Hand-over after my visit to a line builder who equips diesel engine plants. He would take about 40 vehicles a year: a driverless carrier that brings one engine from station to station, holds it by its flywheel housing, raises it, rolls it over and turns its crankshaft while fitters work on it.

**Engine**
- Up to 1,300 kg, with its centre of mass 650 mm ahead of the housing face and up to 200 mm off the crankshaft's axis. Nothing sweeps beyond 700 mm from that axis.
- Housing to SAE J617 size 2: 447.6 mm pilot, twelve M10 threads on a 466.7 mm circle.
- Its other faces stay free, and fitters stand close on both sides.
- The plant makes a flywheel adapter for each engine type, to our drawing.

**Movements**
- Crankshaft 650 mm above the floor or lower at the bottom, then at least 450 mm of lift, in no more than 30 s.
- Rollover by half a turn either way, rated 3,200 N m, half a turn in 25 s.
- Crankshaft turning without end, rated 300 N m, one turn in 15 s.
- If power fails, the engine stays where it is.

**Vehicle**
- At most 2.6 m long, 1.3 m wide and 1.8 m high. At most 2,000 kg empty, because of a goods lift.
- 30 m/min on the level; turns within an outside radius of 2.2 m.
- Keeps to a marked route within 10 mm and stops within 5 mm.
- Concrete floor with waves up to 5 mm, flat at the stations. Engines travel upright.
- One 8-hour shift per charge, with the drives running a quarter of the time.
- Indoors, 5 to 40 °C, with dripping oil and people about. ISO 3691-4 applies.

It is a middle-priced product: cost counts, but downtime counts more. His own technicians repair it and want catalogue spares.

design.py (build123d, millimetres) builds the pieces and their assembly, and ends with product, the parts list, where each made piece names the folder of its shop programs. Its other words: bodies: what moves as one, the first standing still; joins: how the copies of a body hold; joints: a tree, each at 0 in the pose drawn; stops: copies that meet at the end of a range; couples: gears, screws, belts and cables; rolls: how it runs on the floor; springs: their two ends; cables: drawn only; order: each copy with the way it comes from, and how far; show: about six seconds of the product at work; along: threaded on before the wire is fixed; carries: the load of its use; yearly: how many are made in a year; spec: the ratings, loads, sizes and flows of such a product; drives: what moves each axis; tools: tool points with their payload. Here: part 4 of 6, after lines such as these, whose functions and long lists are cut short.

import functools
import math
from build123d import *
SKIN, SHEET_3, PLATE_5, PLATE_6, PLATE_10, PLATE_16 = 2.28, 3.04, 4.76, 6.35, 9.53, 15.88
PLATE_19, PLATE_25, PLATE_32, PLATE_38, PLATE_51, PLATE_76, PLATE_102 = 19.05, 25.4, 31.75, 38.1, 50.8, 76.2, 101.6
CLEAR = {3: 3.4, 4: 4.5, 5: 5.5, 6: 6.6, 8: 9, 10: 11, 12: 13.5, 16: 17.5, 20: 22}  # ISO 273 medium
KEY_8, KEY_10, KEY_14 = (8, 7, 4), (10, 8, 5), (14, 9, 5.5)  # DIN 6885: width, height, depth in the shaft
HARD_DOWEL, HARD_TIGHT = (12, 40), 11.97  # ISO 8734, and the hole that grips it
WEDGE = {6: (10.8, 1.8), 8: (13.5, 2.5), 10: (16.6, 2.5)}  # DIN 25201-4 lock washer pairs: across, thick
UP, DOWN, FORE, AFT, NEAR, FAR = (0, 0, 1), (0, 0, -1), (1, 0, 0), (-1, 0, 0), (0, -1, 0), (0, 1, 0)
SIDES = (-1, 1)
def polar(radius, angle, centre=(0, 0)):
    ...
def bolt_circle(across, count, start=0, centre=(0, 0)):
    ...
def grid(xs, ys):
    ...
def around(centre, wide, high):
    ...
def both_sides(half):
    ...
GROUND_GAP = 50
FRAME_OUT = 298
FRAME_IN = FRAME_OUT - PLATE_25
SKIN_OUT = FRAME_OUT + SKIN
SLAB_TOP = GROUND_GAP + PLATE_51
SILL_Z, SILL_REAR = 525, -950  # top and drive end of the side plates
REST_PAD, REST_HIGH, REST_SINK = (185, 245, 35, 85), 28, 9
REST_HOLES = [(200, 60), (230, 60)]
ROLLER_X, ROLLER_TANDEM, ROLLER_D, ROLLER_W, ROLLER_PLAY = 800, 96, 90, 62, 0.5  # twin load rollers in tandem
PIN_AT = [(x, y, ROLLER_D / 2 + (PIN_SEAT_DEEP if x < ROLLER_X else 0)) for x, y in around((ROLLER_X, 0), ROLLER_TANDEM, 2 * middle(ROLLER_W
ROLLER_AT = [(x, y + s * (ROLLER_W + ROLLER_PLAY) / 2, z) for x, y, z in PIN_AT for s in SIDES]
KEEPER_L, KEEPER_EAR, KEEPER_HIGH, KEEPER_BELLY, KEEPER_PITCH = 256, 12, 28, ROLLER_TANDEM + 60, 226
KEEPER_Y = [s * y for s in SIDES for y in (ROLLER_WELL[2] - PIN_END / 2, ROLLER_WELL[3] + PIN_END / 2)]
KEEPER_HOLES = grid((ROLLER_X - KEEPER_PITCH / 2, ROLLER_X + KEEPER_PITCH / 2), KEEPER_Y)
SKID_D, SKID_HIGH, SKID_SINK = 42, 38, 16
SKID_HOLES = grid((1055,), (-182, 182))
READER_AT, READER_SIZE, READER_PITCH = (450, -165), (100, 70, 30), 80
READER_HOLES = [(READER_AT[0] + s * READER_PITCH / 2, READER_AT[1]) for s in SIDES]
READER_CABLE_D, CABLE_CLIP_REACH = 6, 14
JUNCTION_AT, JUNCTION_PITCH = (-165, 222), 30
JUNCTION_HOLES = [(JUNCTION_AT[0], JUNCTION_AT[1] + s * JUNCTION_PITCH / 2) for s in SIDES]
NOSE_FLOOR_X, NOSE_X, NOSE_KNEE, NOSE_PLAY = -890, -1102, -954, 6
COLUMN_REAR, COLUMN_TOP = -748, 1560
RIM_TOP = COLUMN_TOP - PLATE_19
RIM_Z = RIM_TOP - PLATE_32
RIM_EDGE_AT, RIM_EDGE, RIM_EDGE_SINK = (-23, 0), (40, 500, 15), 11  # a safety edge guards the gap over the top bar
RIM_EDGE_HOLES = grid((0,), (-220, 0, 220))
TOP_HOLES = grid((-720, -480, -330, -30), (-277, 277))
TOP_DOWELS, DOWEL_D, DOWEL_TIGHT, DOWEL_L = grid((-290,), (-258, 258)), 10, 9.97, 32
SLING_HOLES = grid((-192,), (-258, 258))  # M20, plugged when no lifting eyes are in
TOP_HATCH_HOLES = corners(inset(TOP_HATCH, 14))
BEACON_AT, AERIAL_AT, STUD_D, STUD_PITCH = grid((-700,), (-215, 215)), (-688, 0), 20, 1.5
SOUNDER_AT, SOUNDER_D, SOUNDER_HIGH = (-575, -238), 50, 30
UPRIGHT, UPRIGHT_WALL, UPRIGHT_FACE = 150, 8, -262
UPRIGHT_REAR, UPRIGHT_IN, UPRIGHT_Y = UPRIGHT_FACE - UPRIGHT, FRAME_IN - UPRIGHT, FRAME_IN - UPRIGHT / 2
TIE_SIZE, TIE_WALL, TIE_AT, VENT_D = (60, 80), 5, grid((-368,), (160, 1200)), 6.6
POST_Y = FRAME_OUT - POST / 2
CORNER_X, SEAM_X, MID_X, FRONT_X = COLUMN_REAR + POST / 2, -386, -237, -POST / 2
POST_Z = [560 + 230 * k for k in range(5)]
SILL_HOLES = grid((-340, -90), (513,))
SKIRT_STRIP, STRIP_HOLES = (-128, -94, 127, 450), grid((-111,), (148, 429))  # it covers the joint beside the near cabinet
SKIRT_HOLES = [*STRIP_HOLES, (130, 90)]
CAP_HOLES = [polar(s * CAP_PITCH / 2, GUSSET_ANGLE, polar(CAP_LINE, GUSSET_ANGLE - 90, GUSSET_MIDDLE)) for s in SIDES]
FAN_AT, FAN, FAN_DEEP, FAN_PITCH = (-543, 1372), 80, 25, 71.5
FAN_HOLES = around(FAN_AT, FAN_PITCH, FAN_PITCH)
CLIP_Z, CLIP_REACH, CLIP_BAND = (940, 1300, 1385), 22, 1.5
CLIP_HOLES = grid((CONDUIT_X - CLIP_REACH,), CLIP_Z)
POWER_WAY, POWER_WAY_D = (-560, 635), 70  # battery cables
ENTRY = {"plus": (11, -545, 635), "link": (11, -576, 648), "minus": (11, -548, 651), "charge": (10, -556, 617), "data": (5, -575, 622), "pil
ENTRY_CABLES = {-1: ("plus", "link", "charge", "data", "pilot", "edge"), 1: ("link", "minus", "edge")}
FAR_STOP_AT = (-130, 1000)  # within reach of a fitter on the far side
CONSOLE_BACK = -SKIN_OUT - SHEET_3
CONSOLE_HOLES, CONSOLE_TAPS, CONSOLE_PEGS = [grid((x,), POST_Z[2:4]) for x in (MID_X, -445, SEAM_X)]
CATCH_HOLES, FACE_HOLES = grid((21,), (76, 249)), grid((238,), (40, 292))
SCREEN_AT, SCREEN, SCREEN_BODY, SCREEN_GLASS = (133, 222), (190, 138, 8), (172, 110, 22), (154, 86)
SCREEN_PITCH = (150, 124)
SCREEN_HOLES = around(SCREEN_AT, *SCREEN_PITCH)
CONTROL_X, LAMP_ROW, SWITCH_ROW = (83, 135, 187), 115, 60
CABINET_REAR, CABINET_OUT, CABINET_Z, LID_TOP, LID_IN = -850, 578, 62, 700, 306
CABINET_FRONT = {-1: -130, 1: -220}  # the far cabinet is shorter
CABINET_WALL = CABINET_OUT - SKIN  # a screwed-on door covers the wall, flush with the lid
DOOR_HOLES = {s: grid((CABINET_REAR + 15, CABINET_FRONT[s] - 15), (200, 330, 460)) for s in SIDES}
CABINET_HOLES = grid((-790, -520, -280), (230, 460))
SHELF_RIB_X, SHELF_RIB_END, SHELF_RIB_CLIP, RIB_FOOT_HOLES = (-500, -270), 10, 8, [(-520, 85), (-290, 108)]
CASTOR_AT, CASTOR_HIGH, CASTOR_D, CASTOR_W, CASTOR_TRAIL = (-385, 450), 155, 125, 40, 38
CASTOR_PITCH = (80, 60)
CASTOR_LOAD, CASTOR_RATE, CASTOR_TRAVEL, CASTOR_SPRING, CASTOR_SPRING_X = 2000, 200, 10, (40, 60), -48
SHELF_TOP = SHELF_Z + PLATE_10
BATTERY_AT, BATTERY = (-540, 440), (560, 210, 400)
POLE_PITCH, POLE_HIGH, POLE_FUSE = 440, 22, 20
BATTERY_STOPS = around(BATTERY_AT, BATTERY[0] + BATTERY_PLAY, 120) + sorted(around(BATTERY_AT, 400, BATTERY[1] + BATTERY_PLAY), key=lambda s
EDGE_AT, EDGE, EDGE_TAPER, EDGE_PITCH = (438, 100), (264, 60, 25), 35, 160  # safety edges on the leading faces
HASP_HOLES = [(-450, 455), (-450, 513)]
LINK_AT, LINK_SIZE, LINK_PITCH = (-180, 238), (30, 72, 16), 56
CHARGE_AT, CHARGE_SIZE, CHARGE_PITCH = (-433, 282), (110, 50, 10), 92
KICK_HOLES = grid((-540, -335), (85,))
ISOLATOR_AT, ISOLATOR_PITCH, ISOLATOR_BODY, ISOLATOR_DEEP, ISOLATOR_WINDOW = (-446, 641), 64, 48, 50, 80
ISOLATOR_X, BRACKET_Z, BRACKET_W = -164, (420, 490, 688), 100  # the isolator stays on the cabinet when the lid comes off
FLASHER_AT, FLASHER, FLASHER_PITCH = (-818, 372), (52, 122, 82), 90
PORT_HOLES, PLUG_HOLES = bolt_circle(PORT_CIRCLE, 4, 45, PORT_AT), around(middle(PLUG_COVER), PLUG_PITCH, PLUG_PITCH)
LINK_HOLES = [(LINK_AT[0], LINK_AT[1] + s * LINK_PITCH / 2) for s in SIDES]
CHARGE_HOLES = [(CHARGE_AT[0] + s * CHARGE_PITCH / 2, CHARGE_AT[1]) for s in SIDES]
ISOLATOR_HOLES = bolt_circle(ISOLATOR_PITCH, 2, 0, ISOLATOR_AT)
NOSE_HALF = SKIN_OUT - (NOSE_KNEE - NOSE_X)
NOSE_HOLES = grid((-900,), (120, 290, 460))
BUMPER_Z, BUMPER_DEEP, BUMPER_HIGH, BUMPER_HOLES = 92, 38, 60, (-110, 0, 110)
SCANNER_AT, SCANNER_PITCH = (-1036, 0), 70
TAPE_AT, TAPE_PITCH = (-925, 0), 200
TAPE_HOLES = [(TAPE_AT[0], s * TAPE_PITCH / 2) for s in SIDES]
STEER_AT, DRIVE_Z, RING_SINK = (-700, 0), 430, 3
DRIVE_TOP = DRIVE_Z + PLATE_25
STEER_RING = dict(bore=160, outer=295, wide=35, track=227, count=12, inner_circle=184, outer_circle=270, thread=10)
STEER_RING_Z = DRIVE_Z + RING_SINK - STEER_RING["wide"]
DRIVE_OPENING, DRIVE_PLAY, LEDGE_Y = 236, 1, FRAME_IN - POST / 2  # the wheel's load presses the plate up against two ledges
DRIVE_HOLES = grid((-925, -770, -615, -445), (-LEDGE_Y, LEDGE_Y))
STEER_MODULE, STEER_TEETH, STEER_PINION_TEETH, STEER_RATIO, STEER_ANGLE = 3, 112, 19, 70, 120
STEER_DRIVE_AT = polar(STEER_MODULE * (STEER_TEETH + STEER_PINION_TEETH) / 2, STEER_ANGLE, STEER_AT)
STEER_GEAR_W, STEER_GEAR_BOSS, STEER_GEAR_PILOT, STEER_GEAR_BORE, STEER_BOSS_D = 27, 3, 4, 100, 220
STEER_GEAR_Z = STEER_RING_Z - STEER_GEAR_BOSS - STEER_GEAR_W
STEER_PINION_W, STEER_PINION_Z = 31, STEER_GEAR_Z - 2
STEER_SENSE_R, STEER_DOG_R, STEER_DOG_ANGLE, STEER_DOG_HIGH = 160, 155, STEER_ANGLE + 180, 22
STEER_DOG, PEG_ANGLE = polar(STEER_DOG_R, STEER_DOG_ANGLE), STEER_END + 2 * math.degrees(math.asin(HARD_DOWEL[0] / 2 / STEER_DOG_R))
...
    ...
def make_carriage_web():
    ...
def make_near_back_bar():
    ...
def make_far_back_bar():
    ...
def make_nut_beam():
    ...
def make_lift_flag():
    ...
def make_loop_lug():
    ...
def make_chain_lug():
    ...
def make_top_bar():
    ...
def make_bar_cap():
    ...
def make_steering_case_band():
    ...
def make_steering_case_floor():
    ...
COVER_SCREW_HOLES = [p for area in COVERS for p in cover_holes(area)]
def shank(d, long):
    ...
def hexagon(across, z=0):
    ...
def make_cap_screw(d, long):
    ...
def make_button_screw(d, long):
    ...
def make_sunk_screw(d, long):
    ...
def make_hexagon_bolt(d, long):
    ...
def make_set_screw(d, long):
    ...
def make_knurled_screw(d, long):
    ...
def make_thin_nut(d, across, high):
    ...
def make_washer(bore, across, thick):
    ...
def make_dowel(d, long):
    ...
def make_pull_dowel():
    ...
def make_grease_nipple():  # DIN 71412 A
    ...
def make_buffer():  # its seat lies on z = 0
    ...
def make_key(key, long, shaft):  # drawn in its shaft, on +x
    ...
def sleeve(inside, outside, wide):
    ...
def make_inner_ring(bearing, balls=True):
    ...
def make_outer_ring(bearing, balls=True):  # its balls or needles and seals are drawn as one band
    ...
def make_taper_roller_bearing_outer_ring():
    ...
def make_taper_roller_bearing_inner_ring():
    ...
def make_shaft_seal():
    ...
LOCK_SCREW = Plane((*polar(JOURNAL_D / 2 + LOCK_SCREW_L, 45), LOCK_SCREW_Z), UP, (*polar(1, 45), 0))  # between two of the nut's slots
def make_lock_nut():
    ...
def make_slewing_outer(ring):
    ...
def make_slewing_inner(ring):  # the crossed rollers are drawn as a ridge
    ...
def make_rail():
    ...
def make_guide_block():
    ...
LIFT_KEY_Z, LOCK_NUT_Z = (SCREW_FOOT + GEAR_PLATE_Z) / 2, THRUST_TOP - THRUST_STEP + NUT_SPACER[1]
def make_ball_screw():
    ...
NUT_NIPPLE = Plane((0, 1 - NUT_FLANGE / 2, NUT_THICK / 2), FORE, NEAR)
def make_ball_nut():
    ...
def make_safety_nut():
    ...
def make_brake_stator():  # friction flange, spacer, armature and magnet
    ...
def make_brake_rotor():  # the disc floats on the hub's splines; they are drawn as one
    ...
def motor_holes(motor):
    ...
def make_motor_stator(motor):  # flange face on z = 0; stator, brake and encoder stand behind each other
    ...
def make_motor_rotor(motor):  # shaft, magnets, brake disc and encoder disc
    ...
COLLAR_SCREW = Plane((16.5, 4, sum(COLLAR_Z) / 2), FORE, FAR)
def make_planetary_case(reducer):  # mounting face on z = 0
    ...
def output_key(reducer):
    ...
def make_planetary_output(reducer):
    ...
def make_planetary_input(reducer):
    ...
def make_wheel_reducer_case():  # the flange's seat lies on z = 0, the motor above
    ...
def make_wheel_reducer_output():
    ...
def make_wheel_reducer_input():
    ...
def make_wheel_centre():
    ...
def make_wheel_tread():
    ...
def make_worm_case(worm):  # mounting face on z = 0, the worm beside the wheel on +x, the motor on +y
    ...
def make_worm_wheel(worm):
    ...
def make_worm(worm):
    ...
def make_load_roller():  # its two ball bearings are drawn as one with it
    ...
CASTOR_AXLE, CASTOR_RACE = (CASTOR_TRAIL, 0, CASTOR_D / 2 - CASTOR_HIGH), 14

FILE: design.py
def make_castor_fork():
    top, inside = -CASTOR_RACE - 0.1, CASTOR_W / 2 + 2.2
    (x, _, z), (spring, long) = CASTOR_AXLE, CASTOR_SPRING
    tail, toe, cup = CASTOR_SPRING_X - spring / 2 - 1, CASTOR_SPRING_X + spring / 2 + 1, top - long
    with BuildPart() as fork:
        extrude(panel((-32, 34, -inside - 4, inside + 4), 3, Plane.XY.offset(top)), -4)
        for y in (inside, -inside - 4):
            extrude(outline([(-26, top), (x - 14, z - 12), (x + 14, z - 12), (x + 16, z + 14), (26, top)], plane=Plane.XZ.offset(y)), 4, dir=NEAR)
        extrude(panel((tail, toe, -spring / 2 - 1, spring / 2 + 1), 3, Plane.XY.offset(top)), -4)
        with Locations((CASTOR_SPRING_X, 0, top)):
            Cylinder(spring / 2, long, align=HIGH)  # spring
        extrude(panel((tail, toe, -inside - 8, inside + 8), plane=Plane.XY.offset(cup)), -4)
        for y in (inside + 4, -inside - 8):  # swing arms
            extrude(outline([(tail, cup), (tail, cup - 12), (x - 10, z - 10), (x + 10, z - 10), (x + 10, z + 10), (toe, cup)], plane=Plane.XZ.offset(y)), 4, dir=NEAR)
        with Locations(Location(CASTOR_AXLE, (90, 0, 0))):
            Cylinder(6, 2 * inside + 22)
        holes([(0, 0)], 20.1, Plane.XY.offset(top), 5)
    return fork.part


def make_castor_wheel():
    with BuildPart() as wheel:
        Cylinder(CASTOR_D / 2, CASTOR_W)
        fillet(wheel.edges().filter_by(GeomType.CIRCLE), 4)
        with Locations(*[(0, 0, s * CASTOR_W / 2) for s in SIDES]):
            Cylinder(CASTOR_D / 2 - 16, 16, mode=Mode.SUBTRACT)
        Cylinder(17, CASTOR_W + 4)
        Hole(6.05)
    return wheel.part


# ---- Supply and control
def centred(wide, high):
    return -wide / 2, wide / 2, -high / 2, high / 2


def make_battery():
    long, wide, high = BATTERY
    with BuildPart() as battery:
        extrude(panel(centred(long, wide), 5), high)
        with Locations((0, 0, high)):
            with GridLocations(70, 120, 6, 2):
                Cylinder(14, 10, align=LOW)  # relief valves
            with GridLocations(POLE_PITCH, 0, 2, 1):
                Cylinder(15, POLE_HIGH, align=LOW)
        for x in (-long / 2, long / 2 - 5):  # lifting eyes
            extrude(panel((-25, 25, high - 10, high + 40), 8, Plane.YZ.offset(x)), 5)
        for s in SIDES:
            holes([(0, high + 18)], 25, Plane.YZ.offset(s * long / 2), 6)
        holes([(POLE_PITCH / 2, 0)], 8, Plane.XY.offset(high + POLE_HIGH), 14)  # plus
    return battery.part


def make_pole_fuse():
    with BuildPart() as fuse:
        extrude(hexagon(30), POLE_FUSE)
        add(shank(8, 12))
    return fuse.part


def unit(size, sockets):
    """A housing with a screw ear above and below, and keyed sockets (x, y, wide, high) on its front."""
    wide, high, deep = size
    with BuildPart() as housing:
        extrude(panel(centred(wide, high), 2), deep)
        extrude(panel(centred(min(wide, 30), high + 4 * UNIT_EAR), 3), UNIT_FOOT)
        holes(grid((0,), (-high / 2 - UNIT_EAR, high / 2 + UNIT_EAR)), CLEAR[5])
        for x, y, w, h in sockets:
            with Locations((x, y, deep)):
                Box(w, h, SOCKET_HIGH, align=LOW)
    return housing.part


SOCKET_HIGH = 12
SERVO_SUPPLY, SERVO_MOTOR, SERVO_AUX, SERVO_BUS, SERVO_BRAKE = (0, -52), (0, -10), (0, 20), (0, 45), (0, 66)
CONTACTOR_POLES, CONTACTOR_COIL, CONTACTOR_MIRROR = [(16, 10), (-16, 10)], (0, -24), (0, 27)
FUSE_POLES, BUS_MINUS, BUS_PLUS, CONVERTER_IN, CONVERTER_OUT = [(0, -30), (0, 30)], (0, -20), (0, 20), (0, -45), (0, 45)
CONTROLLER_ROW, MONITOR_ROW = 48, 40


def make_servo_drive():
    with BuildPart() as drive:
        add(unit(SERVO, [(*SERVO_SUPPLY, 30, 26), (*SERVO_MOTOR, 22, 30), (*SERVO_AUX, 20, 12), (*SERVO_BUS, 20, 20), (*SERVO_BRAKE, 20, 10)]))
        with Locations(*[(s * SERVO[0] / 2, 0, 14 + 10 * k) for s in SIDES for k in range(6)]):
            Box(14, SERVO[1], 5, mode=Mode.SUBTRACT)  # cooling fins
    return drive.part


def make_contactor():
    return unit(CONTACTOR, [*[(*pole, 16, 16) for pole in CONTACTOR_POLES], (*CONTACTOR_COIL, 14, 8), (*CONTACTOR_MIRROR, 14, 8)])


def make_precharge_unit():
    return unit(PRECHARGE, [*[(*pole, 18, 18) for pole in FUSE_POLES], (0, 0, 14, 8)])


def make_fuse_holder():
    return unit(FUSE, [(*pole, 18, 18) for pole in FUSE_POLES])


def make_bus_block():
    return unit(BUS, [(*BUS_MINUS, 104, 26), (*BUS_PLUS, 104, 26)])


def make_converter():
    return unit(CONVERTER, [(*CONVERTER_IN, 40, 14), (*CONVERTER_OUT, 40, 14)])


def make_controller():
    return unit(CONTROLLER, [(x, y, 43, 14) for x, y in grid((-67.5, -22.5, 22.5, 67.5), (-CONTROLLER_ROW, CONTROLLER_ROW))])


def make_safety_controller():
    return unit(MONITOR, [(x, y, 40, 14) for x, y in grid((-42, 0, 42), (-MONITOR_ROW, MONITOR_ROW))])


def make_standoff():
    with BuildPart() as spacer:
        extrude(hexagon(5.5), STANDOFF)
        add(shank(3, 6))
        holes([(0, 0)], 3, Plane.XY.offset(STANDOFF), 7)
    return spacer.part


def make_fan():
    with BuildPart() as fan:
        extrude(panel(centred(FAN, FAN), 4), FAN_DEEP)
        Hole(FAN / 2 - 2)
        Cylinder(16, FAN_DEEP - 2, align=LOW)
        with PolarLocations(FAN / 2 - 13, 4, 45):
            Box(26, 4, 3, align=LOW)
        with PolarLocations(FAN / 2 - 14, 7):
            with Locations(Location((0, 0, 13), (40, 0, 0))):
                Box(21.5, 15, 1.2)
        holes(around((0, 0), FAN_PITCH, FAN_PITCH), 4)
    return fan.part


CONTROL_D, CONTROL_DEEP, CONTROL_NUT = 22, 34, (26, 4)


def control(*steps):
    """A 22 mm control unit; the panel's face lies on z = 0."""
    with BuildPart() as body:
        revolve(turned(stepped(0, (CONTROL_D - 2, -CONTROL_DEEP, -14), (CONTROL_D, -14, 0), *steps)), Axis.Z)
    return body.part


def make_signal_lamp():
    return control((29, 0, 4), (24, 4, 11))


def make_selector():
    with BuildPart() as switch:
        add(control((32, 0, 9), (26, 9, 13)))
        extrude(panel(centred(8, 30), 3, Plane.XY.offset(13)), 14)
    return switch.part


def make_key_switch():
    with BuildPart() as switch:
        add(control((32, 0, 9), (24, 9, 16)))
        extrude(panel(centred(26, 3), 1, Plane.XY.offset(16)), 22)
    return switch.part


def make_run_button():
    return control((29, 0, 4), (24, 4, 12))


def make_console_stop():  # the head stands 6 above its guard collar
    with BuildPart() as button:
        add(control((40, 0, 3), (20, 3, 16), (34, 16, 26)))
        add(sleeve(38, 44, 20))
    return button.part


def make_stop_button():
    return control((44, 0, 3), (30, 3, 14), (20, 14, 22), (40, 22, 34))


def make_screen_case():
    with BuildPart() as case:
        extrude(panel(centred(*SCREEN[:2]), 6), SCREEN[2])
        Box(*SCREEN_BODY, align=HIGH)
        with Locations((0, 8, SCREEN[2] - 2.5)):  # the bezel's lip holds the glass
            Box(*SCREEN_GLASS, 1.5, align=LOW, mode=Mode.SUBTRACT)
            Box(SCREEN_GLASS[0] - 4, SCREEN_GLASS[1] - 4, 2.5, align=LOW, mode=Mode.SUBTRACT)
        with Locations(*[(x, -52, SCREEN[2]) for x in (-52, 0, 52)]):
            Box(26, 14, 2, align=LOW)  # function keys
        holes(around((0, 0), *SCREEN_PITCH), 4, Plane.XY, 6.5)
    return case.part


def make_screen_glass():
    with BuildPart() as glass:
        Box(*SCREEN_GLASS, 1.5, align=LOW)
    return glass.part


def make_beacon():
    with BuildPart() as lamp:
        Cylinder(32, 14, align=LOW)
        with Locations((0, 0, 14)):
            Cylinder(23, 30, align=LOW)
        fillet(lamp.edges().sort_by(Axis.Z)[-1], 16)
        add(shank(STUD_D, 24))
    return lamp.part


def make_aerial():
    with BuildPart() as aerial:
        revolve(turned(stepped(0, (118, 0, 12), (100, 12, 42), (112, 42, 48))), Axis.Z)
        with Locations((0, 0, 48)):
            Cylinder(32, 22, align=LOW)
        fillet(aerial.edges().sort_by(Axis.Z)[-1], 12)
        add(shank(STUD_D, 24))
    return aerial.part


def make_sounder():
    with BuildPart() as horn:
        Cylinder(SOUNDER_D / 2, SOUNDER_HIGH, align=LOW)
        fillet(horn.edges().sort_by(Axis.Z)[-1], 6)
        holes([(0, 0), *bolt_circle(SOUNDER_D / 2, 6)], 5, Plane.XY.offset(SOUNDER_HIGH), 3)  # sound outlets
        add(shank(STUD_D, 24))
    return horn.part


def make_flasher():
    long, wide, high = FLASHER
    with BuildPart() as lamp:
        extrude(outline([(-long / 2, 0), (long / 2, 0), (long / 2, high), (long / 4, high)], plane=Plane.XZ), wide / 2, both=True)
        fillet(lamp.edges().filter_by(Axis.Y).group_by(Axis.Z)[-1], 4)
        holes(grid((0,), (-FLASHER_PITCH / 2, FLASHER_PITCH / 2)), 5, Plane.XY, 16)
    return lamp.part


def lugged(size, places, radius=3):
    with BuildPart() as body:
        extrude(panel(centred(*size[:2]), radius), size[2])
        holes(places, CLEAR[5])
    return body.part


def along_x(pitch):
    return grid((-pitch / 2, pitch / 2), (0,))


def along_y(pitch):
    return grid((0,), (-pitch / 2, pitch / 2))


def make_tag_reader():
    return lugged(READER_SIZE, along_x(READER_PITCH), 12)


TAPE_SIZE, JUNCTION_SIZE = (34, 240, 22), (22, 42, 16)


def make_tape_sensor():
    return lugged(TAPE_SIZE, along_y(TAPE_PITCH))


def make_junction():
    return lugged(JUNCTION_SIZE, along_y(JUNCTION_PITCH))


def make_limit_switch():
    with BuildPart() as switch:
        extrude(panel(centred(*LIMIT_SIZE[:2]), 3), LIMIT_SIZE[2])
        with BuildSketch():
            with Locations(*along_x(LIMIT_PITCH)):
                SlotCenterToCenter(LIMIT_SLOT, CLEAR[5], 90)
        extrude(amount=LIMIT_SIZE[2], mode=Mode.SUBTRACT)
    return switch.part


def make_encoder_ring():
    return sleeve(ENCODER_RING[0], DRIP_D, ENCODER_RING[1])


def make_encoder_head():
    return lugged(ENCODER_HEAD, along_y(ENCODER_PITCH))


def make_data_link():
    return lugged(LINK_SIZE, along_y(LINK_PITCH))


def make_charge_socket():
    with BuildPart() as socket:
        add(lugged(CHARGE_SIZE, along_x(CHARGE_PITCH)))
        Box(70, 34, 40, align=HIGH)
        with Locations(*[(s * 15, 0, CHARGE_SIZE[2]) for s in SIDES]):
            Box(24, 24, 26, align=HIGH, mode=Mode.SUBTRACT)
    return socket.part


def make_isolator():
    with BuildPart() as switch:
        Cylinder(40, 6, align=LOW)
        Cylinder(24, 12, align=LOW)
        extrude(panel(centred(12, 46), 4, Plane.XY.offset(12)), 14)
        Cylinder(ISOLATOR_BODY / 2, ISOLATOR_DEEP, align=HIGH)
        holes(along_x(ISOLATOR_PITCH), CLEAR[4])
    return switch.part


def make_proximity_switch():  # its active face lies on z = 0
    with BuildPart() as switch:
        revolve(turned(stepped(0, (SENSOR_D, 0, SENSOR_L), (SENSOR_D - 3, SENSOR_L, SENSOR_L + 10))), Axis.Z)
    return switch.part


def make_scanner():
    with BuildPart() as scanner:
        extrude(panel(centred(100, 100), 14), 86)
        with Locations((0, 0, 86)):
            Cone(36, 47, 48, align=LOW)  # optics
        with Locations((0, 0, 134)):
            Cylinder(49, 12, align=LOW)
        holes(around((0, 0), SCANNER_PITCH, SCANNER_PITCH), 5, Plane.XY, 10)
    return scanner.part


def make_bumper():
    run, skew = 120, math.tan(math.radians(22.5))
    inner = [(NOSE_X + run, NOSE_HALF + run), (NOSE_X, NOSE_HALF)]
    outer = [(NOSE_X - BUMPER_DEEP, NOSE_HALF + BUMPER_DEEP * skew), polar(BUMPER_DEEP, 135, inner[0])]
    with BuildPart() as bumper:
        extrude(outline([*mirrored(inner[::-1], -1), *mirrored(outer[::-1], -1), *outer, *inner]), BUMPER_HIGH / 2, both=True)
        chamfer([e for e in bumper.edges() if abs(e.center().Z) > 1 and e.length > 100 and min((e.center() - Vector(*p, e.center().Z)).length for p in [(NOSE_X, 0), *both_sides([(NOSE_X + run / 2, NOSE_HALF + run / 2)])]) > 1], 14)
        holes(grid(BUMPER_HOLES, (0,)), 5, Plane.YZ.offset(NOSE_X), 10)
    return bumper.part


def make_rim_edge():
    with BuildPart() as edge:
        extrude(panel(centred(*RIM_EDGE[:2])), RIM_EDGE[2])
        fillet(edge.edges().filter_by(Axis.Y).group_by(Axis.Z)[-1], 8)
        with Locations(*[(*p, RIM_EDGE[2]) for p in RIM_EDGE_HOLES]):
            CounterBoreHole(CLEAR[5] / 2, 5, RIM_EDGE_SINK)
    return edge.part


def make_cabinet_edge():
    long, high, deep = EDGE
    with BuildPart() as edge:
        extrude(outline([(-long / 2, 0), (long / 2, 0), (long / 2, 3), (long / 2 - EDGE_TAPER, deep), (EDGE_TAPER - long / 2, deep), (-long / 2, 3)], plane=Plane.XZ), high / 2, both=True)
        holes(along_x(EDGE_PITCH), 5, Plane.XY, 10)
    return edge.part


def make_chain_end():  # it hangs under its lug, and grips each cable in a hole of its own
    with BuildPart() as bracket:
        extrude(panel(centred(*CHAIN_END[:2]), 4), -CHAIN_END[2])
        Cylinder(CHAIN_COLLAR[0] / 2, CHAIN_COLLAR[1], align=LOW)  # lines the lug's hole
        for d, *at in CHAIN_CORES.values():
            holes([at], d)
        holes(along_x(CHAIN_PITCH), 5, Plane.XY, 14)
    return bracket.part


def make_cable_entry(s):  # its membrane seals round each cable
    with BuildPart() as entry:
        add(make_grommet(POWER_WAY_D, 0))
        for d, x, z in (ENTRY[name] for name in ENTRY_CABLES[s]):
            holes([(x - POWER_WAY[0], z - POWER_WAY[1])], d)
    return entry.part


def make_grommet(hole, bore):  # the sheet lies from z = 0 to its thickness
    across = hole + 2 * GROMMET_LIP
    with BuildPart() as grommet:
        revolve(turned(stepped(bore, (across, -GROMMET_THICK, 0), (hole, 0, SKIN), (across, SKIN, SKIN + GROMMET_THICK))), Axis.Z)
    return grommet.part


def make_bush(hole, bore):  # pushed into its hole until the collar lies on z = 0
    with BuildPart() as bush:
        revolve(turned(stepped(bore, (hole + 0.4, -10, 0), (2 * hole - bore, 0, 3))), Axis.Z)
    return bush.part


def make_loop_bush():  # grips each cable in a hole of its own
    with BuildPart() as bush:
        revolve(turned(stepped(0, (LOOP_D + 0.4, -10, 0), (LOOP_D + 2 * GROMMET_LIP, 0, 3))), Axis.Z)
        for d, up, aside in CHAIN_CORES.values():
            holes([(aside, up)], d)
    return bush.part


def make_clip(d, reach):  # the screw hole lies on the origin, the tube or cable on +x
    r = d / 2 + CLIP_BAND
    with BuildPart() as clip:
        extrude(panel((-8, reach, -7, 7)), 2 * CLIP_BAND)
        with Locations(Location((reach, 0, r), (90, 0, 0))):
            Cylinder(r, 14)
            Hole(d / 2)
        Hole(CLEAR[5] / 2)
    return clip.part


# ---- Screws: each set is (standard, thread, length, places), a place being the seat of the head
def on(frame, places, z=0):
    return [frame * Pos(*p, z) for p in places]


def behind(frame, places, z=0):
    return [frame * Pos(*p, z) * FLIP for p in places]


def outside(places, out, sides=SIDES):
    return [place for s in sides for place in (on(side(-out), places) if s < 0 else behind(side(out), places))]


CAP, BUTTON, SUNK, HEXAGON, SET, KNURLED = "ISO4762", "ISO7380", "ISO10642", "ISO4017", "ISO4026", "knurled thumb screw DIN 464"
SCREW_SHAPES = {CAP: make_cap_screw, BUTTON: make_button_screw, SUNK: make_sunk_screw, HEXAGON: make_hexagon_bolt, SET: make_set_screw, KNURLED: make_knurled_screw}
CENTRE, FLOOR, COVER_TOP = [(0, 0)], level(0), SLAB_TOP + PLATE_5
END_WALL, CABINET_SIDE, NEAR_WALL, CONTROLS, DOOR = cross(CABINET_FRONT[-1]), side(-CABINET_OUT), side(-CABINET_WALL), rear(CONTROL_FACE), FACE.location * Pos(0, 0, SKIN)
NOSE_FLOOR_TOP = GROUND_GAP + PLATE_10
PANEL_HOLES = grid((CORNER_X, SEAM_X, MID_X, FRONT_X), POST_Z) + SILL_HOLES
CHAIN_ENDS = [level(CHAIN_Z[s], (LOOP_X, s * LOOP_R)) for s in SIDES]
CABINET_EDGES = [rear(CABINET_REAR) * Pos(-s * EDGE_AT[0], EDGE_AT[1]) for s in SIDES]
NUT_SEAT, CARTRIDGE = beneath(BEAM_Z, SCREW_AT), head(0, ROLL_DRIVE_AT, ROLL_ANGLE)
SHAFT_ENDS = {  # the end washers' faces, where a lock washer pair lies under each screw
    8: [beneath(STEER_PINION_Z - WASHER_THICK, STEER_DRIVE_AT), beneath(LIFT_PINION_Z - WASHER_THICK, LIFT_DRIVE_AT)],
    10: [beneath(LIFT_GEAR_Z - WASHER_THICK, SCREW_AT), head(ROLL_WORM_REAR - WASHER_THICK, ROLL_DRIVE_AT) * FLIP], 6: [head(DRIVER_X + DRIVER_SEAT + WASHER_THICK)]}
LOCKED = {d: [[end * Pos(0, 0, WEDGE[d][1])] for end in ends] for d, ends in SHAFT_ENDS.items()}
CLINCHES = {  # the nuts in each sheet
    "Near panel": behind(side(-FRAME_OUT), COVER_SCREW_HOLES + CLIP_HOLES), "Console back": on(side(CONSOLE_BACK), CONSOLE_TAPS), "Console shell": behind(FACE.location, CATCH_HOLES + FACE_HOLES, -SKIN),
    "Near cabinet": behind(NEAR_WALL, DOOR_HOLES[-1] + LINK_HOLES, -SHEET_3) + behind(END_WALL, CHARGE_HOLES + KICK_HOLES, -SHEET_3), "Far cabinet": on(side(CABINET_WALL - SHEET_3), DOOR_HOLES[1]),
    "Near door": behind(NEAR_WALL, HASP_HOLES[:1] + PORT_HOLES + PLUG_HOLES), "Far door": on(side(CABINET_WALL), HASP_HOLES[:1]),
    "Near lid": behind(CABINET_SIDE, HASP_HOLES[1:], -SKIN), "Far lid": on(side(CABINET_OUT - SKIN), HASP_HOLES[1:])}
CLINCH_PLACES = [place for places in CLINCHES.values() for place in places]
SCREWS = {
    "Keeper screw": (CAP, 10, 30, behind(FLOOR, KEEPER_HOLES, GROUND_GAP - KEEPER_EAR)),
    "Skid screw": (CAP, 12, 40, behind(FLOOR, SKID_HOLES, GROUND_GAP - SKID_HIGH + SKID_SINK)),
    "Reader screw": (BUTTON, 5, 40, behind(FLOOR, READER_HOLES, GROUND_GAP - READER_SIZE[2])),

    "Cable clip screw": (BUTTON, 5, 12, [clip * Pos(0, 0, 2 * CLIP_BAND) for clip in CABLE_CLIPS]),
    "Deck screw": (SUNK, 5, 16, on(FLOOR, COVER_HOLES, COVER_TOP)),
    "Rest pad screw": (CAP, 6, 35, on(FLOOR, REST_HOLES, COVER_TOP + REST_HIGH - REST_SINK)),
    "Junction screw": (CAP, 5, 25, on(side(FRAME_IN), JUNCTION_HOLES, JUNCTION_SIZE[2])),
    "Drive plate screw": (CAP, 10, 45, behind(FLOOR, DRIVE_HOLES, DRIVE_Z)),
    "Steering ring screw": (CAP, 10, 45, behind(FLOOR, ring_holes(STEER_RING, "outer", STEER_AT), STEER_RING_Z + STEER_RING["thread"] + 1)),
    "Steering reducer screw": (CAP, 8, 40, behind(FLOOR, reducer_holes(STEER_REDUCER, STEER_DRIVE_AT, STEER_ANGLE), DRIVE_Z)),
    "Steering motor screw": (CAP, 5, 20, on(STEER_MOTOR, motor_holes(MOTOR_400), MOTOR_FLANGE)),
    "Steering pinion screw": (CAP, 8, 20, LOCKED[8][0]),
    "Steering gear screw": (CAP, 10, 45, behind(FLOOR, ring_holes(STEER_RING, "inner", STEER_AT), STEER_GEAR_Z + STEER_SINK)),
    "Steering case screw": (CAP, 6, 16, behind(FLOOR, STEER_LUG_HOLES, DRIVE_Z - PLATE_5)),
    "Fork screw": (CAP, 10, 40, behind(FLOOR, shifted(FORK_HOLES, STEER_AT), FORK_Z)),
    "Wheel reducer screw": (CAP, 12, 40, on(axle(LEG_OUT), bolt_circle(HUB_DRIVE["circle"], 4), HUB_DRIVE["thick"])),
    "Traction motor screw": (CAP, 8, 20, on(TRACTION_MOTOR, motor_holes(MOTOR_1500), MOTOR_FLANGE)),
    "Wheel screw": (CAP, 10, 30, behind(axle(WHEEL_FACE - WHEEL_WEB), bolt_circle(WHEEL_CIRCLE, 8))),
    "Rail screw": (CAP, 12, 35, [p for rail in RAILS for p in on(rail, grid(RAIL_HOLES, (0,)), RAIL_H - RAIL_SINK)]),
    "Buffer post screw": (CAP, 10, 70, behind(FLOOR, BUFFER_AT, GROUND_GAP)),
    "Limit switch screw": (CAP, 5, 45, [p for limit in LIMITS for p in on(limit, along_x(LIMIT_PITCH), LIMIT_SIZE[2])]),
    "Pillar screw": (CAP, 12, 110, on(FLOOR, PILLAR_HOLES, GEAR_PLATE_TOP)),
    "Brake screw": (CAP, 6, 65, on(FLOOR, shifted(BRAKE_HOLES, SCREW_AT), GEAR_PLATE_TOP + BRAKE_HIGH)),
    "Encoder post screw": (CAP, 5, 40, behind(FLOOR, ENCODER_HOLES, GEAR_PLATE_Z)),
    "Encoder screw": (CAP, 5, 25, on(FLOOR, ENCODER_HOLES, ENCODER_Z + ENCODER_HEAD[2])),
    "Belly screw": (BUTTON, 5, 12, behind(FLOOR, BELLY_HOLES, GROUND_GAP - SKIN)),
    "Guard screw": (BUTTON, 5, 10, [level(GEAR_PLATE_Z) * edge.offset(GUARD_OUT).location for edge in GUARD_SEATS]),
    "Lift reducer screw": (CAP, 8, 40, behind(FLOOR, reducer_holes(LIFT_REDUCER, LIFT_DRIVE_AT), GEAR_PLATE_Z)),
    "Lift motor screw": (CAP, 6, 20, on(LIFT_MOTOR, motor_holes(MOTOR_750), MOTOR_FLANGE)),
    "Lift pinion screw": (CAP, 8, 20, LOCKED[8][1]),
    "Lift gear screw": (CAP, 10, 25, LOCKED[10][0]),
    "Ball nut screw": (CAP, 10, 55, on(NUT_SEAT, NUT_HOLES, 2 * NUT_THICK)),
    "Beam screw": (CAP, 16, 45, on(cross(BACK_FACE), BEAM_HOLES)),
    "Loop lug screw": (CAP, 6, 16, on(FLOOR, LOOP_LUG_HOLES, BEAM_TOP + PLATE_5)),
    "Chain screw": (CAP, 5, 16, [p for end in CHAIN_ENDS for p in on(end, along_x(CHAIN_PITCH), PLATE_5)]),
    "Flag screw": (CAP, 6, 16, on(side(BACK_IN - SHEET_3), FLAG_HOLES)),
    "Rim edge screw": (CAP, 5, 12, on(beneath(RIM_Z, RIM_EDGE_AT), RIM_EDGE_HOLES, RIM_EDGE[2] - RIM_EDGE_SINK)),
    "Locking screw": (SET, 6, LOCK_SCREW_L, [level(LOCK_NUT_Z, SCREW_AT) * LOCK_SCREW.location]),
    "Thrust screw": (CAP, 8, 35, on(FLOOR, shifted(THRUST_HOLES, SCREW_AT), COLUMN_TOP + THRUST_THICK + THRUST_CAP_THICK)),
    "Top screw": (BUTTON, 10, 35, on(FLOOR, TOP_HOLES, COLUMN_TOP)),
    "Sling bolt": (HEXAGON, 20, 45, on(FLOOR, SLING_HOLES, COLUMN_TOP)),
    "Hatch screw": (SUNK, 5, 16, on(FLOOR, TOP_HATCH_HOLES, COLUMN_TOP + PLATE_5)),
    "Block screw": (CAP, BLOCK_THREAD, 20, on(cross(BACK_FACE - BLOCK_SINK), BLOCK_HOLES)),
    "Collar screw": (CAP, 5, 14, [motor * COLLAR_SCREW.location for motor in (STEER_MOTOR, TRACTION_MOTOR, LIFT_MOTOR, ROLL_MOTOR, BARRING_INPUT)]),
    "Top bar screw": (CAP, 10, 50, on(FLOOR, grid((BAR_X,), BAR_HOLES), BAR_Z + BAR_D / 2 - BAR_SINK)),
    "Bar cap screw": (BUTTON, 6, 16, behind(side(BAR_L / 2 + BAR_CAP_END), [(BAR_X, BAR_Z)])),
    "Rollover reducer screw": (CAP, 10, 35, on(head(CARRIAGE_FACE - WORM_SINK), ROLL_WORM_HOLES)),
    "Cartridge screw": (CAP, 8, 30, on(CARTRIDGE, cartridge_holes(), CARTRIDGE_TOP)),
    "Barring reducer screw": (CAP, 8, 40, on(head(CARRIAGE_FACE - ROLL_RELIEF), worm_holes(BARRING_WORM))),
    "Rollover motor screw": (CAP, 6, 20, on(ROLL_MOTOR, motor_holes(MOTOR_1000), MOTOR_FLANGE)),
    "Barring motor screw": (CAP, 5, 20, on(BARRING_MOTOR, motor_holes(MOTOR_400), MOTOR_FLANGE)),
    "Rollover pinion screw": (CAP, 10, 25, LOCKED[10][1]),
    "Rollover ring screw": (CAP, 12, 50, on(head(ROLL_RING_X), ring_holes(ROLL_RING, "outer"), ROLL_RING["wide"] - ROLL_RING["thread"] - 1)),
    "Hub screw": (CAP, 12, 100, on(head(FLANGE_X - HUB_SINK), ring_holes(ROLL_RING, "inner"))),
    "Flange screw": (CAP, 16, 50, on(head(FLANGE_FACE - FLANGE_SINK), FLANGE_HOLES)),
    "Rollover dog": (CAP, 8, 25, behind(head(FLANGE_X - DOG_HIGH + 8), [ROLL_DOG])),
    "Driver screw": (CAP, 6, 16, LOCKED[6][0]),
    "Case screw": (CAP, 6, 20, on(head(CARRIAGE_FACE + PLATE_5), LUG_HOLES)),
    "Control plate screw": (BUTTON, 6, 16, on(CONTROLS, grid((-UPRIGHT_Y, UPRIGHT_Y), CONTROL_Z))),
    "Unit screw": (CAP, 5, 8, on(CONTROLS, UNIT_HOLES, UNIT_FOOT)),
    "Board screw": (CAP, 3, 6, on(CONTROLS, BOARD_HOLES, STANDOFF + BOARD_THICK)),
    "Panel screw": (BUTTON, 5, 10, outside([p for p in PANEL_HOLES if p not in CONSOLE_HOLES], SKIN_OUT, (-1,)) + outside(PANEL_HOLES, SKIN_OUT, (1,)) + on(rear(COLUMN_REAR - SKIN), grid((-POST_Y, POST_Y), POST_Z))),
    "Skirt screw": (BUTTON, 5, 12, outside(SKIRT_HOLES[2:], SKIN_OUT, (-1,)) + outside(SKIRT_HOLES, SKIN_OUT, (1,)) + outside(STRIP_HOLES, SKIN_OUT + SKIN, (-1,)) + outside(CAP_HOLES, SKIN_OUT + SKIN)),
    "Cover screw": (BUTTON, 5, 8, outside(COVER_SCREW_HOLES, SKIN_OUT + SKIN, (-1,))),
    "Fan screw": (BUTTON, 4, 16, outside(FAN_HOLES, SKIN_OUT + SKIN, (-1,))),
    "Clip screw": (BUTTON, 5, 8, outside(CLIP_HOLES, SKIN_OUT + 2 * CLIP_BAND, (-1,))),
    "Console screw": (BUTTON, 5, 12, outside(CONSOLE_HOLES, -CONSOLE_BACK, (-1,))),
    "Console back screw": (BUTTON, 5, 8, behind(side(-FRAME_OUT), CONSOLE_TAPS)),
    "Screen screw": (BUTTON, 4, 8, behind(FACE.location, SCREEN_HOLES)),
    "Face screw": (BUTTON, 5, 8, on(DOOR, FACE_HOLES)),
    "Face catch": (KNURLED, 5, 8, on(DOOR, CATCH_HOLES)),
    "Cabinet screw": (CAP, 10, 25, outside(CABINET_HOLES + RIB_FOOT_HOLES, FRAME_OUT + PLATE_6)),
    "Castor screw": (CAP, 8, 16, [p for castor in CASTORS for p in behind(castor, around((0, 0), *CASTOR_PITCH), -4)]),
    "Battery stop": (CAP, 10, 12, [p for s in SIDES for p in on(FLOOR, mirrored(BATTERY_STOPS, s), SHELF_TOP)]),
    "Door screw": (BUTTON, 5, 8, [p for s in SIDES for p in outside(DOOR_HOLES[s], CABINET_OUT, (s,))]),
    "Edge screw": (BUTTON, 5, 12, [p for edge in CABINET_EDGES for p in behind(edge, along_x(EDGE_PITCH), -SHEET_3)]),
    "Hasp screw": (BUTTON, 5, 8, outside(HASP_HOLES, CABINET_OUT + SKIN)),
    "Port screw": (BUTTON, 5, 8, on(CABINET_SIDE, PORT_HOLES + PLUG_HOLES, SKIN) + on(END_WALL, KICK_HOLES, SKIN)),
    "Data link screw": (BUTTON, 5, 25, on(NEAR_WALL, LINK_HOLES, LINK_SIZE[2])),
    "Socket screw": (BUTTON, 5, 16, on(END_WALL, CHARGE_HOLES, CHARGE_SIZE[2])),
    "Isolator screw": (BUTTON, 4, 12, on(cross(ISOLATOR_X), ISOLATOR_HOLES, 6)),
    "Flasher screw": (BUTTON, 5, 16, [p for lamp in FLASHERS for p in behind(lamp, along_y(FLASHER_PITCH), -SKIN)]),
    "Nose screw": (BUTTON, 5, 12, outside(NOSE_HOLES, SKIN_OUT)),
    "Bumper screw": (BUTTON, 5, 10, on(cross(NOSE_X + SKIN), grid(BUMPER_HOLES, (BUMPER_Z,)))),
    "Scanner screw": (CAP, 5, 16, behind(FLOOR, around(SCANNER_AT, SCANNER_PITCH, SCANNER_PITCH), GROUND_GAP)),
    "Tape sensor screw": (CAP, 5, 30, behind(FLOOR, TAPE_HOLES, GROUND_GAP - TAPE_SIZE[2])),
}


def screws(name):
    standard, d, long, places = SCREWS[name]
    return [place * SCREW_SHAPES[standard](d, long) for place in places]


def at_each(places, piece):
    return [place * piece for place in places]


SENSOR_GAP, SENSOR_NUT = 1.5, (17, 4)
STEER_SENSOR_Z, ROLL_SENSOR_X = STEER_GEAR_Z + STEER_GEAR_W + STEER_DOG_HIGH + SENSOR_GAP, FLANGE_X - DOG_HIGH - SENSOR_GAP
STEER_SHAFT, LIFT_SHAFT = level(DRIVE_TOP, STEER_DRIVE_AT, STEER_TURN), level(GEAR_PLATE_TOP, LIFT_DRIVE_AT, LIFT_TURN)
ROLL_SHAFT, SCREW_SHAFT = head(0, ROLL_DRIVE_AT, ROLL_TURN), level(0, SCREW_AT)
PINION_BEARINGS = [head(x, ROLL_DRIVE_AT) for x in NEEDLE_X]
HARD_PINS = [beneath(STEER_GEAR_Z + STEER_GEAR_W + STEER_DOG_HIGH, *shifted([STEER_DOG], STEER_AT)), *on(FLOOR, STEER_PEGS, DRIVE_Z - STEER_DOG_HIGH), *on(cross(BACK_X - BEAM_DOWEL_DEEP), BEAM_DOWELS)]
GREASE_PORTS = [frame * port.offset(-SKIN).location for frame, port in ((STEER_GUARD, STEER_PORT), (level(GEAR_PLATE_Z), GUARD_PORT), (head(CARRIAGE_FACE), ROLL_PORT))]
THRUST_BEARINGS = [level(THRUST_Z, SCREW_AT), beneath(THRUST_TOP, SCREW_AT)]
CONTROL_PLACES = on(FACE.location, grid(CONTROL_X, (LAMP_ROW, SWITCH_ROW)), SKIN)
STOP_PLACES = [COWL_STOP.location, side(SKIN_OUT) * Pos(*FAR_STOP_AT) * FLIP]

if __name__ == "__main__":
    assembly = Compound(children=[
        level(GROUND_GAP) * make_deck_frame(),  # Deck frame-1
        *at_each([wall(s, FRAME_IN, PLATE_25) for s in SIDES], make_side_plate()),  # Side plate
        *at_each([level(SLAB_TOP, (UPRIGHT_FACE - UPRIGHT / 2, s * UPRIGHT_Y)) for s in SIDES], make_upright()),  # Upright
        *at_each(on(side(0), TIE_AT), make_cross_tie()),  # Cross tie
        level(CHAIN_Z[1]) * make_chain_lug(),  # Chain lug-1
        *at_each(on(FLOOR, grid((0,), (-LEDGE_Y, LEDGE_Y)), DRIVE_TOP), make_ledge()),  # Ledge
        *at_each(on(FLOOR, BUFFER_AT, BUFFER_Z[1]), make_buffer_boss()),  # Buffer boss
        *at_each([rail * Pos(0, 0, PAD_SEAT - PLATE_19) for rail in RAILS], make_rail_pad()),  # Rail pad
        *at_each([level(SILL_Z, (x, s * POST_Y), 90 + 90 * s) for s in SIDES for x in (SEAM_X, MID_X, FRONT_X)], make_post()),  # Post
        *at_each([level(SILL_Z, (CORNER_X, s * POST_Y), -45 - 45 * s) for s in SIDES], make_corner_post()),  # Corner post
        level(RIM_Z) * make_top_rim(),  # Top rim-1
        beneath(DRIVE_TOP) * make_drive_plate(),  # Drive plate-1
        level(GROUND_GAP) * make_nose_floor(),  # Nose floor-1
        *at_each([side(UPRIGHT_IN) * Pos(0, z) for z in LIMIT_Z], make_switch_plate()),  # Switch plate
        *at_each([Plane(at, UP, FAR).location for at in PIN_AT], make_roller_pin()),  # Roller pin
        *at_each([side(y) * Pos(x, z) for x, y, z in ROLLER_AT], make_load_roller()),  # Load roller
        *at_each([side(y + PLATE_19 / 2) * Pos(ROLLER_X, GROUND_GAP) for y in KEEPER_Y], make_keeper()),  # Keeper
        *at_each(behind(FLOOR, SKID_HOLES, GROUND_GAP), make_skid()),  # Skid
        beneath(GROUND_GAP, READER_AT) * make_tag_reader(),  # Tag reader-1
        *at_each(CABLE_CLIPS, make_clip(READER_CABLE_D, CABLE_CLIP_REACH)),  # Cable clip
        side(FRAME_IN) * Pos(*JUNCTION_AT) * make_junction(),  # Junction-1
        level(SLAB_TOP) * make_root_cover(),  # Root cover-1
        level(SLAB_TOP) * make_inner_cover(),  # Inner cover-1
        level(SLAB_TOP) * make_outer_cover(),  # Outer cover-1
        level(SLAB_TOP) * make_roller_hatch(),  # Roller hatch-1
        level(COVER_TOP) * make_rest_pad(),  # Rest pad-1
        beneath(DRIVE_Z + RING_SINK, STEER_AT) * make_slewing_outer(STEER_RING),  # Steering outer ring-1
        beneath(DRIVE_Z + RING_SINK, STEER_AT) * make_slewing_inner(STEER_RING),  # Steering inner ring-1
        level(STEER_GEAR_Z, STEER_AT) * make_steering_gear(),  # Steering gear-1
        *at_each(HARD_PINS, make_dowel(*HARD_DOWEL)),  # Hardened pin
        STEER_DRIVE * make_planetary_case(STEER_REDUCER),  # Steering reducer case-1
        STEER_SHAFT * make_planetary_output(STEER_REDUCER),  # Steering reducer output-1
        STEER_MOTOR * make_planetary_input(STEER_REDUCER),  # Steering reducer input-1
        *at_each([STEER_MOTOR, BARRING_MOTOR], make_motor_stator(MOTOR_400)),  # Small motor stator
        *at_each([STEER_MOTOR, BARRING_MOTOR], make_motor_rotor(MOTOR_400)),  # Small motor rotor
        level(STEER_PINION_Z, STEER_DRIVE_AT, STEER_TURN) * make_steering_pinion(),  # Steering pinion-1
        *at_each([STEER_SHAFT * Pos(0, 0, output_key(STEER_REDUCER)), LIFT_SHAFT * Pos(0, 0, output_key(LIFT_REDUCER))], make_key(KEY_8, OUTPUT_KEY_L, OUTPUT_D)),  # Pinion key
        *at_each([beneath(STEER_PINION_Z, STEER_DRIVE_AT), beneath(LIFT_PINION_Z, LIFT_DRIVE_AT)], make_end_washer()),  # End washer
        *at_each(SHAFT_ENDS[8], make_washer(8.7, *WEDGE[8])),  # Shaft lock washer
        STEER_GUARD * make_steering_case_band(),  # Steering case band-1
        STEER_GUARD * Pos(0, 0, -SKIN) * make_steering_case_floor(),  # Steering case floor-1
        *at_each(on(FLOOR, STEER_SENSORS, STEER_SENSOR_Z) + behind(head(ROLL_SENSOR_X), ROLL_SENSORS), make_proximity_switch()),  # Proximity switch
        *at_each(on(FLOOR, STEER_SENSORS, DRIVE_TOP) + behind(FLOOR, STEER_SENSORS, DRIVE_Z) + on(head(CASE_FRONT + SKIN), ROLL_SENSORS) + behind(head(CASE_FRONT), ROLL_SENSORS), make_thin_nut(SENSOR_D, *SENSOR_NUT)),  # Sensor nut
        level(FORK_Z, STEER_AT) * make_fork_top(),  # Fork top-1
        axle(LEG_Y) * make_fork_leg(),  # Fork leg-1
        axle(LEG_OUT) * Pos(0, WHEEL_D / 2 - LEG_WAY) * make_bush(*BUSHES["Fork"]),  # Fork bush-1
        *at_each([cross(STEER_AT[0] + s * RIB_X - PLATE_10 / 2) * Pos(LEG_OUT, FORK_Z) for s in SIDES], make_fork_rib()),  # Fork rib
        WHEEL_DRIVE * make_wheel_reducer_case(),  # Wheel reducer case-1
        axle(LEG_OUT) * make_wheel_reducer_output(),  # Wheel reducer output-1
        TRACTION_MOTOR * make_wheel_reducer_input(),  # Wheel reducer input-1

        TRACTION_MOTOR * make_motor_stator(MOTOR_1500),  # Traction motor stator-1
        TRACTION_MOTOR * make_motor_rotor(MOTOR_1500),  # Traction motor rotor-1
        axle(0) * make_wheel_centre(),  # Wheel centre-1
        axle(0) * make_wheel_tread(),  # Wheel tread-1
        *at_each(RAILS, make_rail()),  # Rail
        *at_each([Plane((RAIL_X, s * RAIL_Y, z), UP, FORE).location for s in SIDES for z in BLOCK_Z], make_guide_block()),  # Guide block
        *at_each(on(FLOOR, BUFFER_AT, SLAB_TOP), make_buffer_post()),  # Buffer post
        *at_each(on(FLOOR, BUFFER_AT, BUFFER_Z[0]) + behind(FLOOR, BUFFER_AT, BUFFER_Z[1]), make_buffer()),  # Buffer
        beneath(RIM_Z, RIM_EDGE_AT) * make_rim_edge(),  # Rim edge-1
        *at_each(LIMITS, make_limit_switch()),  # Limit switch
        *at_each(on(FLOOR, PILLAR_HOLES, SLAB_TOP), make_pillar()),  # Pillar
        level(GEAR_PLATE_Z) * make_gear_plate(),  # Gear plate-1
        *at_each(on(FLOOR, GEAR_DOWELS, SLAB_TOP - PULL_DOWEL_DEEP), make_pull_dowel()),  # Pull dowel
        level(GEAR_PLATE_Z) * make_gear_guard(),  # Gear guard-1
        level(GROUND_GAP - SKIN) * make_belly_cover(),  # Belly cover-1
        LIFT_DRIVE * make_planetary_case(LIFT_REDUCER),  # Lift reducer case-1
        LIFT_SHAFT * make_planetary_output(LIFT_REDUCER),  # Lift reducer output-1
        LIFT_MOTOR * make_planetary_input(LIFT_REDUCER),  # Lift reducer input-1
        LIFT_MOTOR * make_motor_stator(MOTOR_750),  # Lift motor stator-1
        LIFT_MOTOR * make_motor_rotor(MOTOR_750),  # Lift motor rotor-1
        level(LIFT_PINION_Z, LIFT_DRIVE_AT, LIFT_TURN) * make_lift_pinion(),  # Lift pinion-1
        level(LIFT_GEAR_Z, SCREW_AT) * make_lift_gear(),  # Lift gear-1
        level(LIFT_KEY_Z, SCREW_AT) * make_key(KEY_10, LIFT_KEY_L, GEAR_SEAT_D),  # Lift key-1
        *at_each([beneath(LIFT_GEAR_Z, SCREW_AT), head(ROLL_WORM_REAR, ROLL_DRIVE_AT) * FLIP], make_lift_washer()),  # Lift washer
        *at_each(SHAFT_ENDS[10], make_washer(10.7, *WEDGE[10])),  # Lift lock washer
        level(FOOT_Z, SCREW_AT) * make_outer_ring(BEARING_6208),  # Foot bearing outer ring-1
        level(FOOT_Z, SCREW_AT) * make_inner_ring(BEARING_6208),  # Foot bearing inner ring-1
        level(GEAR_PLATE_TOP, SCREW_AT) * make_brake_stator(),  # Screw brake stator-1
        level(GEAR_PLATE_TOP, SCREW_AT) * make_brake_rotor(),  # Screw brake rotor-1
        level(sum(BRAKE_HUB_Z) / 2, SCREW_AT) * make_key(KEY_14, BRAKE_KEY_L, BRAKE_BORE),  # Brake key-1
        level(BRAKE_HUB_Z[1], SCREW_AT) * make_drip_cup(),  # Drip cup-1
        level(BRAKE_HUB_Z[1] + DRIP_FLOOR, SCREW_AT) * make_encoder_ring(),  # Encoder ring-1
        level(GEAR_PLATE_TOP, ENCODER_AT) * make_encoder_post(),  # Encoder post-1
        level(ENCODER_Z, ENCODER_AT) * make_encoder_head(),  # Encoder head-1
        SCREW_SHAFT * make_ball_screw(),  # Ball screw-1
        NUT_SEAT * make_ball_nut(),  # Ball nut-1
        NUT_SEAT * Pos(0, 0, NUT_THICK) * make_safety_nut(),  # Safety nut-1
        *at_each([level(THRUST_CAP_TOP, SCREW_AT), NUT_SEAT * NUT_NIPPLE.location], make_grease_nipple()),  # Grease nipple
        *at_each(GREASE_PORTS, make_grommet(*GROMMETS["Grease"])),  # Grease grommet
        level(RIM_TOP) * make_top_plate(),  # Top plate-1
        *at_each(behind(FLOOR, TOP_DOWELS, COLUMN_TOP - 3) + on(head(FLANGE_X - DOWEL_L / 2), [FLANGE_DOWEL]) + on(head(CARRIAGE_BACK - WORM_DOWEL), WORM_DOWELS), make_dowel(DOWEL_D, DOWEL_L)),  # Dowel
        level(COLUMN_TOP) * make_top_hatch(),  # Top hatch-1
        level(COLUMN_TOP, SCREW_AT) * make_thrust_housing(),  # Thrust housing-1
        level(THRUST_Z - THRUST_LIP, SCREW_AT) * make_shaft_seal(),  # Shaft seal-1
        *at_each(THRUST_BEARINGS, make_taper_roller_bearing_outer_ring()),  # Taper bearing cup
        *at_each(THRUST_BEARINGS, make_taper_roller_bearing_inner_ring()),  # Taper bearing cone
        level(LOCK_NUT_Z - NUT_SPACER[1], SCREW_AT) * make_nut_spacer(),  # Nut spacer-1
        level(LOCK_NUT_Z, SCREW_AT) * make_lock_nut(),  # Lock nut-1
        level(THRUST_TOP, SCREW_AT) * make_washer(SHIM[0], SHIM[1] - 0.1, SHIM[2]),  # Thrust shim-1
        beneath(THRUST_CAP_TOP, SCREW_AT) * make_thrust_cap(),  # Thrust cap-1
        *at_each(on(FLOOR, BEACON_AT, COLUMN_TOP), make_beacon()),  # Beacon
        level(COLUMN_TOP, AERIAL_AT) * make_aerial(),  # Aerial-1
        level(COLUMN_TOP, SOUNDER_AT) * make_sounder(),  # Sounder-1
        head(CARRIAGE_BACK) * make_carriage_plate(),  # Carriage plate-1
        *at_each([wall(s, CARRIAGE_HALF - PLATE_16, PLATE_16) for s in SIDES], make_carriage_web()),  # Carriage web
        cross(BACK_X) * make_near_back_bar(),  # Near back bar-1
        cross(BACK_X) * make_far_back_bar(),  # Far back bar-1
        FLOOR * make_nut_beam(),  # Nut beam-1
        FLOOR * make_lift_flag(),  # Lift flag-1
        level(BEAM_TOP) * make_loop_lug(),  # Loop lug-1
        *at_each(CHAIN_ENDS, make_chain_end()),  # Chain end
        Plane((BAR_X, 0, BAR_Z), AFT, FAR).location * make_top_bar(),  # Top bar-1
        side(BAR_L / 2 + BAR_CAP_END) * Pos(BAR_X, BAR_Z) * make_bar_cap(),  # Bar cap-1
        ROLL_DRIVE * make_worm_case(ROLL_WORM),  # Rollover reducer case-1
        head(CARRIAGE_BACK, ROLL_DRIVE_AT, ROLL_TURN) * make_worm_wheel(ROLL_WORM),  # Rollover worm wheel-1
        ROLL_MOTOR * make_worm(ROLL_WORM),  # Rollover worm-1
        ROLL_MOTOR * make_motor_stator(MOTOR_1000),  # Rollover motor stator-1
        ROLL_MOTOR * make_motor_rotor(MOTOR_1000),  # Rollover motor rotor-1
        BARRING_DRIVE * make_worm_case(BARRING_WORM),  # Barring reducer case-1
        BARRING_DRIVE * make_worm_wheel(BARRING_WORM),  # Barring worm wheel-1
        BARRING_INPUT * make_worm(BARRING_WORM),  # Barring worm-1
